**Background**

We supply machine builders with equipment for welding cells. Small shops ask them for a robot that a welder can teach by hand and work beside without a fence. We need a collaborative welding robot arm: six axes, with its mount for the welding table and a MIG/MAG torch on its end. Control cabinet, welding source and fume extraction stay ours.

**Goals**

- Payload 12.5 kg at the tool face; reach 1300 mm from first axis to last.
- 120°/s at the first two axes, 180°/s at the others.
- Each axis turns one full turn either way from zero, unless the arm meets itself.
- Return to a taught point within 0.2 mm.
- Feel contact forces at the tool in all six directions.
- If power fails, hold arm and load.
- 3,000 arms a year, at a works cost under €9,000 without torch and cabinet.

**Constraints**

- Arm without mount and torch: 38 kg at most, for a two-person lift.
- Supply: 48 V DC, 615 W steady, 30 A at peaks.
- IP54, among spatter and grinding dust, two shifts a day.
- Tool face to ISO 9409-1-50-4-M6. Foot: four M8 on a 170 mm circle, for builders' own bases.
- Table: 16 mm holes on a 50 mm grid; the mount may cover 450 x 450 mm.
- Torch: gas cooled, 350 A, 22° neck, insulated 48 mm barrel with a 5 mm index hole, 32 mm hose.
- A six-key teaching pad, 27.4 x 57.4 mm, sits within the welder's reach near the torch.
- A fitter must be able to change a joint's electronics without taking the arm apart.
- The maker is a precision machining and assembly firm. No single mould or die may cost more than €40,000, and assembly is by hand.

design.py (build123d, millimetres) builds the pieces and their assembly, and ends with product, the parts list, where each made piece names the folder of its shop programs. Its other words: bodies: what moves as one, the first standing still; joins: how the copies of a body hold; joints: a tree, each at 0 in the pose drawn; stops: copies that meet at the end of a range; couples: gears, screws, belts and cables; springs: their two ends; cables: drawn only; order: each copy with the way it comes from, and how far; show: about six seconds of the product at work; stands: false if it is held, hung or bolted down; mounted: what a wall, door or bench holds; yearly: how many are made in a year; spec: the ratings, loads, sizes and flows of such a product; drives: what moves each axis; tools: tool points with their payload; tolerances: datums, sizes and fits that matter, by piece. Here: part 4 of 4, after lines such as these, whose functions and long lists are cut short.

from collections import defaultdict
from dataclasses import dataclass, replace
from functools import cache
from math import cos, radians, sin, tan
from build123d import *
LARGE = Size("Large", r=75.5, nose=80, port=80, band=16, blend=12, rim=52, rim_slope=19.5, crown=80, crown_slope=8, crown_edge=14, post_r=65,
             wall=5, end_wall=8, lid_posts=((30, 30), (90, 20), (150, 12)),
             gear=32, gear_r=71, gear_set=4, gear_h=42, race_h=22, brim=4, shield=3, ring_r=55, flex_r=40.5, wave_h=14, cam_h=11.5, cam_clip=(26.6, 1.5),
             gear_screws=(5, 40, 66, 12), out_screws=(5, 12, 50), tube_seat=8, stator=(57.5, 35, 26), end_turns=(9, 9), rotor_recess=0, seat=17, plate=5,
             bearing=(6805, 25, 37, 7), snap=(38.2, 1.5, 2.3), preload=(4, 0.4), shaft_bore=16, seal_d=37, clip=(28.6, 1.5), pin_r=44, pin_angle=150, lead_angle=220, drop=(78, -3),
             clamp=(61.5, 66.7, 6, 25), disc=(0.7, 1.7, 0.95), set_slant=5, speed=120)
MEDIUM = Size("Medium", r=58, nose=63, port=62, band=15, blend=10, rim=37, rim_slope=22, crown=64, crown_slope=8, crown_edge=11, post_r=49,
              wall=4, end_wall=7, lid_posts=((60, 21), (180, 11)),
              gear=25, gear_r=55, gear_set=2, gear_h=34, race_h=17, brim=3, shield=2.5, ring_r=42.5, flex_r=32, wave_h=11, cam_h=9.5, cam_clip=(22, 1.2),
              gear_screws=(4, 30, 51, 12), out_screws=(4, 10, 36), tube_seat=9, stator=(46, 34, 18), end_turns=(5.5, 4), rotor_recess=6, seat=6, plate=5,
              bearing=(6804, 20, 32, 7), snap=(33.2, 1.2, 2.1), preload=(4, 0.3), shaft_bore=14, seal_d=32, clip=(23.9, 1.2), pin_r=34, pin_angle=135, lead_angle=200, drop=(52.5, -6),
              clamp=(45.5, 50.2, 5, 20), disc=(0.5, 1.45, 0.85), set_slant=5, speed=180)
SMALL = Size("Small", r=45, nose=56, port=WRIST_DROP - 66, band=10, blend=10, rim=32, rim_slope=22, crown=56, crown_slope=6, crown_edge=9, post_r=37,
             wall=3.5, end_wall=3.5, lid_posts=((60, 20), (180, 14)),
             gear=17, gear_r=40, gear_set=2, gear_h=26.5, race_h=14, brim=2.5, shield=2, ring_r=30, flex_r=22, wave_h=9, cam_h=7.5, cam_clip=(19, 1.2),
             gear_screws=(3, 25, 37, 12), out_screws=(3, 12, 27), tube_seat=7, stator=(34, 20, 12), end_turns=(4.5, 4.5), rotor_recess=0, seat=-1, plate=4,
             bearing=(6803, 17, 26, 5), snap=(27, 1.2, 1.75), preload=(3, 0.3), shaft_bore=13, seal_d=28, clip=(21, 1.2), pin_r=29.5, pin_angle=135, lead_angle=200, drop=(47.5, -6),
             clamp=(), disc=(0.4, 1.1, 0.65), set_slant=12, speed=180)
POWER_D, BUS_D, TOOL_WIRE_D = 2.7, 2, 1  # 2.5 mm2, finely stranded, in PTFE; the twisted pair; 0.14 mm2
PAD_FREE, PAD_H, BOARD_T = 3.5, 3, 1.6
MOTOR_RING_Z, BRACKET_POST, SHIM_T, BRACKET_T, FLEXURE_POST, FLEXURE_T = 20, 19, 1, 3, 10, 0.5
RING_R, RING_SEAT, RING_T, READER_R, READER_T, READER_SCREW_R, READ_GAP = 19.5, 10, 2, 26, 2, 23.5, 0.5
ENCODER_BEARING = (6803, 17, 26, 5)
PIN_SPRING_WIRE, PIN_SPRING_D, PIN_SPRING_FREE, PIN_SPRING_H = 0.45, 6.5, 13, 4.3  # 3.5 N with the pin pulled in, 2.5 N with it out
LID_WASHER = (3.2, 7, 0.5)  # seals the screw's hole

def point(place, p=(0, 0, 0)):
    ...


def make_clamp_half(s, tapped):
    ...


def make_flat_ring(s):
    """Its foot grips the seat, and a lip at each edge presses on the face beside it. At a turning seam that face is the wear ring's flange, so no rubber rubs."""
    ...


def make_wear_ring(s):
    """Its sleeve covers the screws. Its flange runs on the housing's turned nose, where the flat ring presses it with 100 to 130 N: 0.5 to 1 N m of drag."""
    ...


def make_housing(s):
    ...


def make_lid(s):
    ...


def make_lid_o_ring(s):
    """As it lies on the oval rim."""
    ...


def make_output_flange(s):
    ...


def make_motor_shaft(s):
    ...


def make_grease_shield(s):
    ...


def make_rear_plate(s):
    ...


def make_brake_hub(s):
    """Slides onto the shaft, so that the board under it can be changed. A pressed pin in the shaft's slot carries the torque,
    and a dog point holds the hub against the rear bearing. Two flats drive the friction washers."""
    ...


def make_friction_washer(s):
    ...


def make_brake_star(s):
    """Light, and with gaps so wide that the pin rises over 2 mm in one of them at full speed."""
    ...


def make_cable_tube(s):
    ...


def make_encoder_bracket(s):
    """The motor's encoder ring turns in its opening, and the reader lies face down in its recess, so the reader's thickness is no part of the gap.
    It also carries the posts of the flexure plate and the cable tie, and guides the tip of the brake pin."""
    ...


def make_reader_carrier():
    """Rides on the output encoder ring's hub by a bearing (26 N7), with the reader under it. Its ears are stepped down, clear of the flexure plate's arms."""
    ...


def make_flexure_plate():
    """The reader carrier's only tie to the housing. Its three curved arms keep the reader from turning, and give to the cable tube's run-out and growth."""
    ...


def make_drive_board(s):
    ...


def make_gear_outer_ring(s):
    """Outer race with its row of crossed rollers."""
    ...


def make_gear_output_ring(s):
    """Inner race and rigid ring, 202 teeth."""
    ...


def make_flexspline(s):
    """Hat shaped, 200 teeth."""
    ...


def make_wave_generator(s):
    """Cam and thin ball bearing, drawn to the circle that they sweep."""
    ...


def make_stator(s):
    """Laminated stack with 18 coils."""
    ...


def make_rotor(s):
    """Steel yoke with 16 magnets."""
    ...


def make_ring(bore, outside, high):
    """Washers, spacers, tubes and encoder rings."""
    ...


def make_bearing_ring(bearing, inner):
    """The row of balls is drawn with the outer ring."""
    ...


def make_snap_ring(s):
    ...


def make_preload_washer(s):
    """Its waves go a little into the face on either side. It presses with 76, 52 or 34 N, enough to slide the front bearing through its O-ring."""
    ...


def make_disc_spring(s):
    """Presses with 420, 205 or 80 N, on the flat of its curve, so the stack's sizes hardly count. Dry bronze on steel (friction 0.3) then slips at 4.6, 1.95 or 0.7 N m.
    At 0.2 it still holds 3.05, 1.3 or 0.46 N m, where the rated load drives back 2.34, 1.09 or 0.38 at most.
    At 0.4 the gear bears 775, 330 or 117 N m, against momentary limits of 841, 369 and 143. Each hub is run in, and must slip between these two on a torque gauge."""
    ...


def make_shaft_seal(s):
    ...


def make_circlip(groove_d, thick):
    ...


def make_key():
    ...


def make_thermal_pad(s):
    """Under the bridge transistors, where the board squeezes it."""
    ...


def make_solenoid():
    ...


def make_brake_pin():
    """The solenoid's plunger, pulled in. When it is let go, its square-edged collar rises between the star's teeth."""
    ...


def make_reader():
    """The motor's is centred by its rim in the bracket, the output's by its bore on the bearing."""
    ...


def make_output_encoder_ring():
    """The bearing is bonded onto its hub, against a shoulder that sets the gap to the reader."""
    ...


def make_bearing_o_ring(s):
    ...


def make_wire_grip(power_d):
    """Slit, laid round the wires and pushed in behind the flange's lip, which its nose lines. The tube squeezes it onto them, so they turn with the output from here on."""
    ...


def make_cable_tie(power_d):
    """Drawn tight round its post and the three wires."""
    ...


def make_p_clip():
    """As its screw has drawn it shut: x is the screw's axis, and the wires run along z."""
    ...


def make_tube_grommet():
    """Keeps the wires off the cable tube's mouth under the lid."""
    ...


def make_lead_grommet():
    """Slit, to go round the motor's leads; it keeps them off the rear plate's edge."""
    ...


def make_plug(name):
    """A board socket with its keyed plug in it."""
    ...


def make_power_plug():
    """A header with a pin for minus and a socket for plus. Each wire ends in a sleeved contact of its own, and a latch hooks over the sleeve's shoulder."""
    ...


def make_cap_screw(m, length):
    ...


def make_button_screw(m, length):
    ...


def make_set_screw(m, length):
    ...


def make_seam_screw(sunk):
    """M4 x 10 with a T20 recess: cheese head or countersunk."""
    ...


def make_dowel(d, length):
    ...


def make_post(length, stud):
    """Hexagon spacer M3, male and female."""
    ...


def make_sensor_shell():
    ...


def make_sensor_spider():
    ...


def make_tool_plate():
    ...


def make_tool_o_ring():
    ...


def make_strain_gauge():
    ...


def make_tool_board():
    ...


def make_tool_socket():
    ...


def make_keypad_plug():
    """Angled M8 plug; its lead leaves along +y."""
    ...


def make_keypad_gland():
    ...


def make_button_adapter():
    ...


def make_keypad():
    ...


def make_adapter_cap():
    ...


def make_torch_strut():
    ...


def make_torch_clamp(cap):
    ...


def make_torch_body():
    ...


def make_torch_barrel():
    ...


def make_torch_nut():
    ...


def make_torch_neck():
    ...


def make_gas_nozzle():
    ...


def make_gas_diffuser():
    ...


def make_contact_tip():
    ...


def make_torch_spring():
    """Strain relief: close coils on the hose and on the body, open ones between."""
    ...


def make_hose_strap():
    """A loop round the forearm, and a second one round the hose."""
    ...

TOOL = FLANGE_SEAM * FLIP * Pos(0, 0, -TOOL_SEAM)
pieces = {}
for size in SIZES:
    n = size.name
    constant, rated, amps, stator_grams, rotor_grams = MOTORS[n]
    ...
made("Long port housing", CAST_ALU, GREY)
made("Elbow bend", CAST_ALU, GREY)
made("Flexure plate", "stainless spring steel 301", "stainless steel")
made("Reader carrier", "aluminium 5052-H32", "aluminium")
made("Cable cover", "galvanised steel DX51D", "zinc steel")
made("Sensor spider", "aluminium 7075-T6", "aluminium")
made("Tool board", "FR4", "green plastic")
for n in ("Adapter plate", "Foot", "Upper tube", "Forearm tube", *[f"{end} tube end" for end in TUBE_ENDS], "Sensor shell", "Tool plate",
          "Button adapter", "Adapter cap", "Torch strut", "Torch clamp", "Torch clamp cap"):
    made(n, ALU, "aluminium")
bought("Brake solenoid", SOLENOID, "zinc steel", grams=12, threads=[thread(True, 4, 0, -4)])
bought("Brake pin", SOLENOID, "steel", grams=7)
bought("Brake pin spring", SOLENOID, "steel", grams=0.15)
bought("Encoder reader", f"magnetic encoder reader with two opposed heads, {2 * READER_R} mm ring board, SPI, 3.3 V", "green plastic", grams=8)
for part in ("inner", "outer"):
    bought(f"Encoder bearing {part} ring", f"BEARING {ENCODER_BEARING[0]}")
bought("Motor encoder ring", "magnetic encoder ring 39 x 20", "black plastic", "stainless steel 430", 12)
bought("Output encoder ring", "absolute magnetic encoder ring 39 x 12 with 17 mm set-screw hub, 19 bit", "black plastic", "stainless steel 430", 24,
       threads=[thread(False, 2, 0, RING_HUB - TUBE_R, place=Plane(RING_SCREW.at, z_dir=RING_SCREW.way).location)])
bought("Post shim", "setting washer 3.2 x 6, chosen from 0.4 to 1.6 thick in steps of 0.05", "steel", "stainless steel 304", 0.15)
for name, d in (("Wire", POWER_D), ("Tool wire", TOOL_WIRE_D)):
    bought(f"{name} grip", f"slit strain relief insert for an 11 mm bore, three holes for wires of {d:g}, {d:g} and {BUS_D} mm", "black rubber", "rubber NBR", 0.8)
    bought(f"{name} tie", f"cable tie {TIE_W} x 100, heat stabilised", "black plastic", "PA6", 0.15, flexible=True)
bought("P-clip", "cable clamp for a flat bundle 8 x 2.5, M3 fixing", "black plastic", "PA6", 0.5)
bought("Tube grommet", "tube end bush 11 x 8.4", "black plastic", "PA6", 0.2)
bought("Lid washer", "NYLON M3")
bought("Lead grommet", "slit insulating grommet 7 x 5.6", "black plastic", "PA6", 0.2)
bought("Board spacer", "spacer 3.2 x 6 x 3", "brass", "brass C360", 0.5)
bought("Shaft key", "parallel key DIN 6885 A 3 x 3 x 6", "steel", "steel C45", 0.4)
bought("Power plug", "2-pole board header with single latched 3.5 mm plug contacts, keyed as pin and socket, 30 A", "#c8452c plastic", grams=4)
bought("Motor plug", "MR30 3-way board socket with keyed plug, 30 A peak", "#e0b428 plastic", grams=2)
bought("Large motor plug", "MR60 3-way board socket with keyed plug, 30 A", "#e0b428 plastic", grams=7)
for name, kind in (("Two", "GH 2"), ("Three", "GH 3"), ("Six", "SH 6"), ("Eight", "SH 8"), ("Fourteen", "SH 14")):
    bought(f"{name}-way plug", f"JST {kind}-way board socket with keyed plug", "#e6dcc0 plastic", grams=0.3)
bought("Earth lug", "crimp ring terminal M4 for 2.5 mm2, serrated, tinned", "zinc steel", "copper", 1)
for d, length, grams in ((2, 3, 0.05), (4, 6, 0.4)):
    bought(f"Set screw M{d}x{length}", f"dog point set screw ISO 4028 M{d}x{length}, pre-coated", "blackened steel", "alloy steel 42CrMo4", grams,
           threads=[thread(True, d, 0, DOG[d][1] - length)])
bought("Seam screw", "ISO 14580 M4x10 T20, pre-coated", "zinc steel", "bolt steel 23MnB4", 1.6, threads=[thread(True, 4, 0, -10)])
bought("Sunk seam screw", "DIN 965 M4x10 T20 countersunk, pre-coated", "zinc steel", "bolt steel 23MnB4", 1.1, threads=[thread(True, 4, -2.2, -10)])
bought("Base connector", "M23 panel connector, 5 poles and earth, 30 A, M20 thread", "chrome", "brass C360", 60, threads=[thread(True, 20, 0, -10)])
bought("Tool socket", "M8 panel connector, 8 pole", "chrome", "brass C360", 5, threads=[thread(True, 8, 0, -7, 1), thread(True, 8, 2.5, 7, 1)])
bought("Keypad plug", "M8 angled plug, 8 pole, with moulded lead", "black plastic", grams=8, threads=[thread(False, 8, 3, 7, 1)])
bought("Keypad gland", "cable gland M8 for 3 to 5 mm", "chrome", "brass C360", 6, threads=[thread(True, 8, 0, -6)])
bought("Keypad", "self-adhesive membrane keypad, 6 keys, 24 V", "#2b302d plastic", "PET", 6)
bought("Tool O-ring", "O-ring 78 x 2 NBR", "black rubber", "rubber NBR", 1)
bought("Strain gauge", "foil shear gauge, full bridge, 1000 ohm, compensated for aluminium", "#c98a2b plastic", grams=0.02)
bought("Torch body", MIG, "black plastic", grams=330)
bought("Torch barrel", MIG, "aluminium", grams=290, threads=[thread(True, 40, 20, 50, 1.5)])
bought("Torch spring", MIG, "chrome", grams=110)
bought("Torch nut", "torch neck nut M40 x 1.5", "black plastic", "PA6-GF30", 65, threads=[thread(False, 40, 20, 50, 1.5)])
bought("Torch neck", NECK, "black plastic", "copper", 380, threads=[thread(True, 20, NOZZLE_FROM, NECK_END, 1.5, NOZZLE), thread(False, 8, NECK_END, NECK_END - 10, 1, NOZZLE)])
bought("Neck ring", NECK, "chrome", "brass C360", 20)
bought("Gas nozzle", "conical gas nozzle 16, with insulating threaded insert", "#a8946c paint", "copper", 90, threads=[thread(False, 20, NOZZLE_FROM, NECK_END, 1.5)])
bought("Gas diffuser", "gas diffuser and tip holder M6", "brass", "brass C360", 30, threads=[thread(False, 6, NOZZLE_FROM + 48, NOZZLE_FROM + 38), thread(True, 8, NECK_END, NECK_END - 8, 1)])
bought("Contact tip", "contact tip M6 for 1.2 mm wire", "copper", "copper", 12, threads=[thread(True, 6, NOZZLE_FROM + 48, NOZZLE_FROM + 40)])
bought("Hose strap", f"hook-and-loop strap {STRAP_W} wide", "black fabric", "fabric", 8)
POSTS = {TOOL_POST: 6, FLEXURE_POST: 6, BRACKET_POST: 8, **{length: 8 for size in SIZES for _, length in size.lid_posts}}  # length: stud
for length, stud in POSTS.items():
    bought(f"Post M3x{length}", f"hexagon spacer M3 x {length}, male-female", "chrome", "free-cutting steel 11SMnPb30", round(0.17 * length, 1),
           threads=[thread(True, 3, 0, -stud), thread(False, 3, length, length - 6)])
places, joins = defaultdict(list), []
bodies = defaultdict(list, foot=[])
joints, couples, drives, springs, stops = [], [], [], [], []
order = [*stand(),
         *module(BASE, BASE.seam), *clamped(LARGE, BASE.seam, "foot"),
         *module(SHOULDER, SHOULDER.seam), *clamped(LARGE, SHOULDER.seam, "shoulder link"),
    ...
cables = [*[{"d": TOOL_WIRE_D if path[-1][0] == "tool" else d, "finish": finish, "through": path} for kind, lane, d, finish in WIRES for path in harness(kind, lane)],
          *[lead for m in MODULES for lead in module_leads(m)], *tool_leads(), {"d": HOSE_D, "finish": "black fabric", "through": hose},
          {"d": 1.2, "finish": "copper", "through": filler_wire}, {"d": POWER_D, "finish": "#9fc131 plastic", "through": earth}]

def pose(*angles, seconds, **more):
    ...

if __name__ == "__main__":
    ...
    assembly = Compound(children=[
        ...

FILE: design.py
        *[place * make_cable_tube(LARGE) for place in places["Large cable tube"]],  # Large cable tube
        *[place * make_encoder_bracket(LARGE) for place in places["Large encoder bracket"]],  # Large encoder bracket
        *[place * make_drive_board(LARGE) for place in places["Large drive board"]],  # Large drive board
        *[place * make_stator(LARGE) for place in places["Large stator"]],  # Large stator
        *[place * make_rotor(LARGE) for place in places["Large rotor"]],  # Large rotor
        *[place * make_gear_outer_ring(LARGE) for place in places["Large gear outer ring"]],  # Large gear outer ring
        *[place * make_gear_output_ring(LARGE) for place in places["Large gear output ring"]],  # Large gear output ring
        *[place * make_flexspline(LARGE) for place in places["Large flexspline"]],  # Large flexspline
        *[place * make_wave_generator(LARGE) for place in places["Large wave generator"]],  # Large wave generator
        *[place * make_shaft_seal(LARGE) for place in places["Large shaft seal"]],  # Large shaft seal
        *[place * make_bearing_o_ring(LARGE) for place in places["Large bearing O-ring"]],  # Large bearing O-ring
        *[place * make_circlip(*LARGE.clip) for place in places["Large circlip"]],  # Large circlip
        *[place * make_circlip(*LARGE.cam_clip) for place in places["Large cam circlip"]],  # Large cam circlip
        *[place * make_snap_ring(LARGE) for place in places["Large snap ring"]],  # Large snap ring
        *[place * make_thermal_pad(LARGE) for place in places["Large thermal pad"]],  # Large thermal pad
        *[place * make_preload_washer(LARGE) for place in places["Large preload washer"]],  # Large preload washer
        *[place * make_friction_washer(LARGE) for place in places["Large friction washer"]],  # Large friction washer
        *[place * make_disc_spring(LARGE) for place in places["Large disc spring"]],  # Large disc spring
        *[place * make_bearing_ring(LARGE.bearing, inner=True) for place in places["Large bearing inner ring"]],  # Large bearing inner ring
        *[place * make_bearing_ring(LARGE.bearing, inner=False) for place in places["Large bearing outer ring"]],  # Large bearing outer ring
        *[place * make_clamp_half(LARGE, tapped=False) for place in places["Large clamp half"]],  # Large clamp half
        *[place * make_clamp_half(LARGE, tapped=True) for place in places["Large tapped clamp half"]],  # Large tapped clamp half
        *[place * make_housing(MEDIUM) for place in places["Medium housing"]],  # Medium housing
        *[place * make_lid(MEDIUM) for place in places["Medium lid"]],  # Medium lid
        *[place * make_lid_o_ring(MEDIUM) for place in places["Medium lid O-ring"]],  # Medium lid O-ring
        *[place * make_flat_ring(MEDIUM) for place in places["Medium flat ring"]],  # Medium flat ring
        *[place * make_wear_ring(MEDIUM) for place in places["Medium wear ring"]],  # Medium wear ring
        *[place * make_output_flange(MEDIUM) for place in places["Medium output flange"]],  # Medium output flange
        *[place * make_motor_shaft(MEDIUM) for place in places["Medium motor shaft"]],  # Medium motor shaft
        *[place * make_grease_shield(MEDIUM) for place in places["Medium grease shield"]],  # Medium grease shield
        *[place * make_rear_plate(MEDIUM) for place in places["Medium rear plate"]],  # Medium rear plate
        *[place * make_brake_hub(MEDIUM) for place in places["Medium brake hub"]],  # Medium brake hub
        *[place * make_brake_star(MEDIUM) for place in places["Medium brake star"]],  # Medium brake star
        *[place * make_cable_tube(MEDIUM) for place in places["Medium cable tube"]],  # Medium cable tube
        *[place * make_encoder_bracket(MEDIUM) for place in places["Medium encoder bracket"]],  # Medium encoder bracket
        *[place * make_drive_board(MEDIUM) for place in places["Medium drive board"]],  # Medium drive board
        *[place * make_stator(MEDIUM) for place in places["Medium stator"]],  # Medium stator
        *[place * make_rotor(MEDIUM) for place in places["Medium rotor"]],  # Medium rotor
        *[place * make_gear_outer_ring(MEDIUM) for place in places["Medium gear outer ring"]],  # Medium gear outer ring
        *[place * make_gear_output_ring(MEDIUM) for place in places["Medium gear output ring"]],  # Medium gear output ring
        *[place * make_flexspline(MEDIUM) for place in places["Medium flexspline"]],  # Medium flexspline
        *[place * make_wave_generator(MEDIUM) for place in places["Medium wave generator"]],  # Medium wave generator
        *[place * make_shaft_seal(MEDIUM) for place in places["Medium shaft seal"]],  # Medium shaft seal
        *[place * make_bearing_o_ring(MEDIUM) for place in places["Medium bearing O-ring"]],  # Medium bearing O-ring
        *[place * make_circlip(*MEDIUM.clip) for place in places["Medium circlip"]],  # Medium circlip
        *[place * make_circlip(*MEDIUM.cam_clip) for place in places["Medium cam circlip"]],  # Medium cam circlip
        *[place * make_snap_ring(MEDIUM) for place in places["Medium snap ring"]],  # Medium snap ring
        *[place * make_thermal_pad(MEDIUM) for place in places["Medium thermal pad"]],  # Medium thermal pad
        *[place * make_preload_washer(MEDIUM) for place in places["Medium preload washer"]],  # Medium preload washer
        *[place * make_friction_washer(MEDIUM) for place in places["Medium friction washer"]],  # Medium friction washer
        *[place * make_disc_spring(MEDIUM) for place in places["Medium disc spring"]],  # Medium disc spring
        *[place * make_bearing_ring(MEDIUM.bearing, inner=True) for place in places["Medium bearing inner ring"]],  # Medium bearing inner ring
        *[place * make_bearing_ring(MEDIUM.bearing, inner=False) for place in places["Medium bearing outer ring"]],  # Medium bearing outer ring
        *[place * make_clamp_half(MEDIUM, tapped=False) for place in places["Medium clamp half"]],  # Medium clamp half
        *[place * make_clamp_half(MEDIUM, tapped=True) for place in places["Medium tapped clamp half"]],  # Medium tapped clamp half
        *[place * make_housing(SMALL) for place in places["Small housing"]],  # Small housing
        *[place * make_lid(SMALL) for place in places["Small lid"]],  # Small lid
        *[place * make_lid_o_ring(SMALL) for place in places["Small lid O-ring"]],  # Small lid O-ring
        *[place * make_flat_ring(SMALL) for place in places["Small flat ring"]],  # Small flat ring
        *[place * make_wear_ring(SMALL) for place in places["Small wear ring"]],  # Small wear ring
        *[place * make_output_flange(SMALL) for place in places["Small output flange"]],  # Small output flange
        *[place * make_motor_shaft(SMALL) for place in places["Small motor shaft"]],  # Small motor shaft
        *[place * make_grease_shield(SMALL) for place in places["Small grease shield"]],  # Small grease shield
        *[place * make_rear_plate(SMALL) for place in places["Small rear plate"]],  # Small rear plate
        *[place * make_brake_hub(SMALL) for place in places["Small brake hub"]],  # Small brake hub
        *[place * make_brake_star(SMALL) for place in places["Small brake star"]],  # Small brake star
        *[place * make_cable_tube(SMALL) for place in places["Small cable tube"]],  # Small cable tube
        *[place * make_encoder_bracket(SMALL) for place in places["Small encoder bracket"]],  # Small encoder bracket
        *[place * make_drive_board(SMALL) for place in places["Small drive board"]],  # Small drive board
        *[place * make_stator(SMALL) for place in places["Small stator"]],  # Small stator
        *[place * make_rotor(SMALL) for place in places["Small rotor"]],  # Small rotor
        *[place * make_gear_outer_ring(SMALL) for place in places["Small gear outer ring"]],  # Small gear outer ring
        *[place * make_gear_output_ring(SMALL) for place in places["Small gear output ring"]],  # Small gear output ring
        *[place * make_flexspline(SMALL) for place in places["Small flexspline"]],  # Small flexspline
        *[place * make_wave_generator(SMALL) for place in places["Small wave generator"]],  # Small wave generator
        *[place * make_shaft_seal(SMALL) for place in places["Small shaft seal"]],  # Small shaft seal
        *[place * make_bearing_o_ring(SMALL) for place in places["Small bearing O-ring"]],  # Small bearing O-ring
        *[place * make_circlip(*SMALL.clip) for place in places["Small circlip"]],  # Small circlip
        *[place * make_circlip(*SMALL.cam_clip) for place in places["Small cam circlip"]],  # Small cam circlip
        *[place * make_snap_ring(SMALL) for place in places["Small snap ring"]],  # Small snap ring
        *[place * make_thermal_pad(SMALL) for place in places["Small thermal pad"]],  # Small thermal pad
        *[place * make_preload_washer(SMALL) for place in places["Small preload washer"]],  # Small preload washer
        *[place * make_friction_washer(SMALL) for place in places["Small friction washer"]],  # Small friction washer
        *[place * make_disc_spring(SMALL) for place in places["Small disc spring"]],  # Small disc spring
        *[place * make_bearing_ring(SMALL.bearing, inner=True) for place in places["Small bearing inner ring"]],  # Small bearing inner ring
        *[place * make_bearing_ring(SMALL.bearing, inner=False) for place in places["Small bearing outer ring"]],  # Small bearing outer ring
        *[place * make_solenoid() for place in places["Brake solenoid"]],  # Brake solenoid
        *[place * make_ring(PIN_SPRING_D - 2 * PIN_SPRING_WIRE, PIN_SPRING_D, PIN_SPRING_H) for place in places["Brake pin spring"]],  # Brake pin spring
        *[place * make_reader() for place in places["Encoder reader"]],  # Encoder reader
        *[place * make_bearing_ring(ENCODER_BEARING, inner=True) for place in places["Encoder bearing inner ring"]],  # Encoder bearing inner ring
        *[place * make_bearing_ring(ENCODER_BEARING, inner=False) for place in places["Encoder bearing outer ring"]],  # Encoder bearing outer ring
        *[place * make_ring(2 * RING_SEAT, 2 * RING_R, RING_T) for place in places["Motor encoder ring"]],  # Motor encoder ring
        *[place * make_ring(3.2, 6, PAD_H) for place in places["Board spacer"]],  # Board spacer
        *[place * make_key() for place in places["Shaft key"]],  # Shaft key
        *[place * make_ring(25, 28, 16) for place in places["Neck ring"]],  # Neck ring
        *[place * make_flexure_plate() for place in places["Flexure plate"]],  # Flexure plate
        *[place * make_brake_pin() for place in places["Brake pin"]],  # Brake pin
        *[place * make_output_encoder_ring() for place in places["Output encoder ring"]],  # Output encoder ring
        *[place * make_reader_carrier() for place in places["Reader carrier"]],  # Reader carrier
        *[place * make_ring(3.2, 6, SHIM_T) for place in places["Post shim"]],  # Post shim
        *[place * make_wire_grip(POWER_D) for place in places["Wire grip"]],  # Wire grip
        *[place * make_wire_grip(TOOL_WIRE_D) for place in places["Tool wire grip"]],  # Tool wire grip
        *[place * make_cable_tie(POWER_D) for place in places["Wire tie"]],  # Wire tie
        *[place * make_cable_tie(TOOL_WIRE_D) for place in places["Tool wire tie"]],  # Tool wire tie
        *[place * make_p_clip() for place in places["P-clip"]],  # P-clip
        *[place * make_lead_grommet() for place in places["Lead grommet"]],  # Lead grommet
        *[place * make_tube_grommet() for place in places["Tube grommet"]],  # Tube grommet
        *[place * make_sensor_shell() for place in places["Sensor shell"]],  # Sensor shell
        *[place * make_sensor_spider() for place in places["Sensor spider"]],  # Sensor spider
        *[place * make_tool_plate() for place in places["Tool plate"]],  # Tool plate
        *[place * make_tool_o_ring() for place in places["Tool O-ring"]],  # Tool O-ring
        *[place * make_strain_gauge() for place in places["Strain gauge"]],  # Strain gauge
        *[place * make_tool_board() for place in places["Tool board"]],  # Tool board
        *[place * make_tool_socket() for place in places["Tool socket"]],  # Tool socket
        *[place * make_keypad_plug() for place in places["Keypad plug"]],  # Keypad plug
        *[place * make_keypad_gland() for place in places["Keypad gland"]],  # Keypad gland
        *[place * make_keypad() for place in places["Keypad"]],  # Keypad
        *[place * make_button_adapter() for place in places["Button adapter"]],  # Button adapter
        *[place * make_adapter_cap() for place in places["Adapter cap"]],  # Adapter cap
        *[place * make_torch_strut() for place in places["Torch strut"]],  # Torch strut
        *[place * make_torch_clamp(cap=False) for place in places["Torch clamp"]],  # Torch clamp
        *[place * make_torch_clamp(cap=True) for place in places["Torch clamp cap"]],  # Torch clamp cap
        *[place * make_torch_body() for place in places["Torch body"]],  # Torch body
        *[place * make_torch_barrel() for place in places["Torch barrel"]],  # Torch barrel
        *[place * make_torch_spring() for place in places["Torch spring"]],  # Torch spring
        *[place * make_torch_nut() for place in places["Torch nut"]],  # Torch nut
        *[place * make_torch_neck() for place in places["Torch neck"]],  # Torch neck
        *[place * make_gas_nozzle() for place in places["Gas nozzle"]],  # Gas nozzle
        *[place * make_gas_diffuser() for place in places["Gas diffuser"]],  # Gas diffuser
        *[place * make_contact_tip() for place in places["Contact tip"]],  # Contact tip
        *[place * make_hose_strap() for place in places["Hose strap"]],  # Hose strap
        *[place * make_power_plug() for place in places["Power plug"]],  # Power plug
        *[place * make_plug("Motor plug") for place in places["Motor plug"]],  # Motor plug
        *[place * make_plug("Large motor plug") for place in places["Large motor plug"]],  # Large motor plug
        *[place * make_plug("Two-way plug") for place in places["Two-way plug"]],  # Two-way plug
        *[place * make_plug("Three-way plug") for place in places["Three-way plug"]],  # Three-way plug
        *[place * make_plug("Six-way plug") for place in places["Six-way plug"]],  # Six-way plug
        *[place * make_plug("Eight-way plug") for place in places["Eight-way plug"]],  # Eight-way plug
        *[place * make_plug("Fourteen-way plug") for place in places["Fourteen-way plug"]],  # Fourteen-way plug
        *[place * make_post(8, POSTS[8]) for place in places["Post M3x8"]],  # Post M3x8
        *[place * make_post(10, POSTS[10]) for place in places["Post M3x10"]],  # Post M3x10
        *[place * make_post(11, POSTS[11]) for place in places["Post M3x11"]],  # Post M3x11
        *[place * make_post(12, POSTS[12]) for place in places["Post M3x12"]],  # Post M3x12

        *[place * make_post(14, POSTS[14]) for place in places["Post M3x14"]],  # Post M3x14
        *[place * make_post(19, POSTS[19]) for place in places["Post M3x19"]],  # Post M3x19
        *[place * make_post(20, POSTS[20]) for place in places["Post M3x20"]],  # Post M3x20
        *[place * make_post(21, POSTS[21]) for place in places["Post M3x21"]],  # Post M3x21
        *[place * make_post(30, POSTS[30]) for place in places["Post M3x30"]],  # Post M3x30
        *[place * make_seam_screw(sunk=False) for place in places["Seam screw"]],  # Seam screw
        *[place * make_seam_screw(sunk=True) for place in places["Sunk seam screw"]],  # Sunk seam screw
        *[place * make_cap_screw(2, 3) for place in places["Cap screw M2x3"]],  # Cap screw M2x3
        *[place * make_cap_screw(2, 4) for place in places["Cap screw M2x4"]],  # Cap screw M2x4
        *[place * make_ring(*LID_WASHER) for place in places["Lid washer"]],  # Lid washer
        *[place * make_set_screw(2, 3) for place in places["Set screw M2x3"]],  # Set screw M2x3
        *[place * make_set_screw(4, 6) for place in places["Set screw M4x6"]],  # Set screw M4x6
        *[place * make_cap_screw(3, 8) for place in places["Cap screw M3x8"]],  # Cap screw M3x8
        *[place * make_cap_screw(3, 12) for place in places["Cap screw M3x12"]],  # Cap screw M3x12
        *[place * make_cap_screw(3, 25) for place in places["Cap screw M3x25"]],  # Cap screw M3x25
        *[place * make_cap_screw(4, 8) for place in places["Cap screw M4x8"]],  # Cap screw M4x8
        *[place * make_cap_screw(4, 10) for place in places["Cap screw M4x10"]],  # Cap screw M4x10
        *[place * make_cap_screw(4, 14) for place in places["Cap screw M4x14"]],  # Cap screw M4x14
        *[place * make_cap_screw(4, 30) for place in places["Cap screw M4x30"]],  # Cap screw M4x30
        *[place * make_cap_screw(5, 12) for place in places["Cap screw M5x12"]],  # Cap screw M5x12
        *[place * make_cap_screw(5, 16) for place in places["Cap screw M5x16"]],  # Cap screw M5x16
        *[place * make_cap_screw(5, 20) for place in places["Cap screw M5x20"]],  # Cap screw M5x20
        *[place * make_cap_screw(4, 20) for place in places["Cap screw M4x20"]],  # Cap screw M4x20
        *[place * make_cap_screw(5, 40) for place in places["Cap screw M5x40"]],  # Cap screw M5x40
        *[place * make_cap_screw(6, 16) for place in places["Cap screw M6x16"]],  # Cap screw M6x16
        *[place * make_cap_screw(6, 20) for place in places["Cap screw M6x20"]],  # Cap screw M6x20
        *[place * make_cap_screw(6, 25) for place in places["Cap screw M6x25"]],  # Cap screw M6x25
        *[place * make_cap_screw(8, 30) for place in places["Cap screw M8x30"]],  # Cap screw M8x30
        *[place * make_button_screw(3, 5) for place in places["Button screw M3x5"]],  # Button screw M3x5
        *[place * make_button_screw(3, 6) for place in places["Button screw M3x6"]],  # Button screw M3x6
        *[place * make_button_screw(3, 8) for place in places["Button screw M3x8"]],  # Button screw M3x8
        *[place * make_button_screw(3, 10) for place in places["Button screw M3x10"]],  # Button screw M3x10
        *[place * make_button_screw(5, 10) for place in places["Button screw M5x10"]],  # Button screw M5x10
        *[place * make_dowel(3, 8) for place in places["Dowel 3x8"]],  # Dowel 3x8
        *[place * make_dowel(4, 10) for place in places["Dowel 4x10"]],  # Dowel 4x10
        *[place * make_dowel(4, 12) for place in places["Dowel 4x12"]],  # Dowel 4x12
        *[place * make_dowel(5, 10) for place in places["Dowel 5x10"]],  # Dowel 5x10
        *[place * make_dowel(5, 28) for place in places["Dowel 5x28"]],  # Dowel 5x28
        *[place * make_dowel(6, 12) for place in places["Dowel 6x12"]],  # Dowel 6x12
        *[place * make_dowel(8, 20) for place in places["Dowel 8x20"]],  # Dowel 8x20
    ])

product = {
    "name": "Collaborative welding robot arm",
    "yearly": 3000,
    "pieces": pieces,
    "bodies": bodies,
    "joins": joins,
    "joints": joints,
    "couples": couples,
    "drives": drives,
    "stops": stops,
    "springs": springs,
    "tools": [{"on": "Tool plate-1", "at": point(TOOL), "payload_kg": 12.5}],
    "cables": cables,
    "order": order,
    "tolerances": {"together": [["Sensor spider", "Tool plate"], ["Torch strut", "Torch clamp"]]},
    "show": [pose(40, -8, -3, 11, -8, 25, seconds=1.1), pose(51.2, -19.8, -5.6, 25.4, -8, 25, seconds=0.8),
             pose(66.1, -12.6, -12, 24.6, 0, 45, seconds=1.3, steady=True), pose(79.2, -14.9, -11.2, 26.1, 10, 65, seconds=1.3, steady=True),
             pose(79, -5, 8, 20, 30, 90, seconds=0.9), pose(0, 0, 0, 0, 0, 0, seconds=1.3)],
    "stands": False,
    "mounted": ["Adapter plate-1"],
    "spec": {"grams": 33500 + 15200 + 2800,  # the arm; plate with cover, and torch with its bracket, are estimates
             "volts": 48, "watts": 615, "ip": 54, "mates": [["Tool plate-1", "PCD 50"], ["Foot-1", "PCD 170"]]},
}
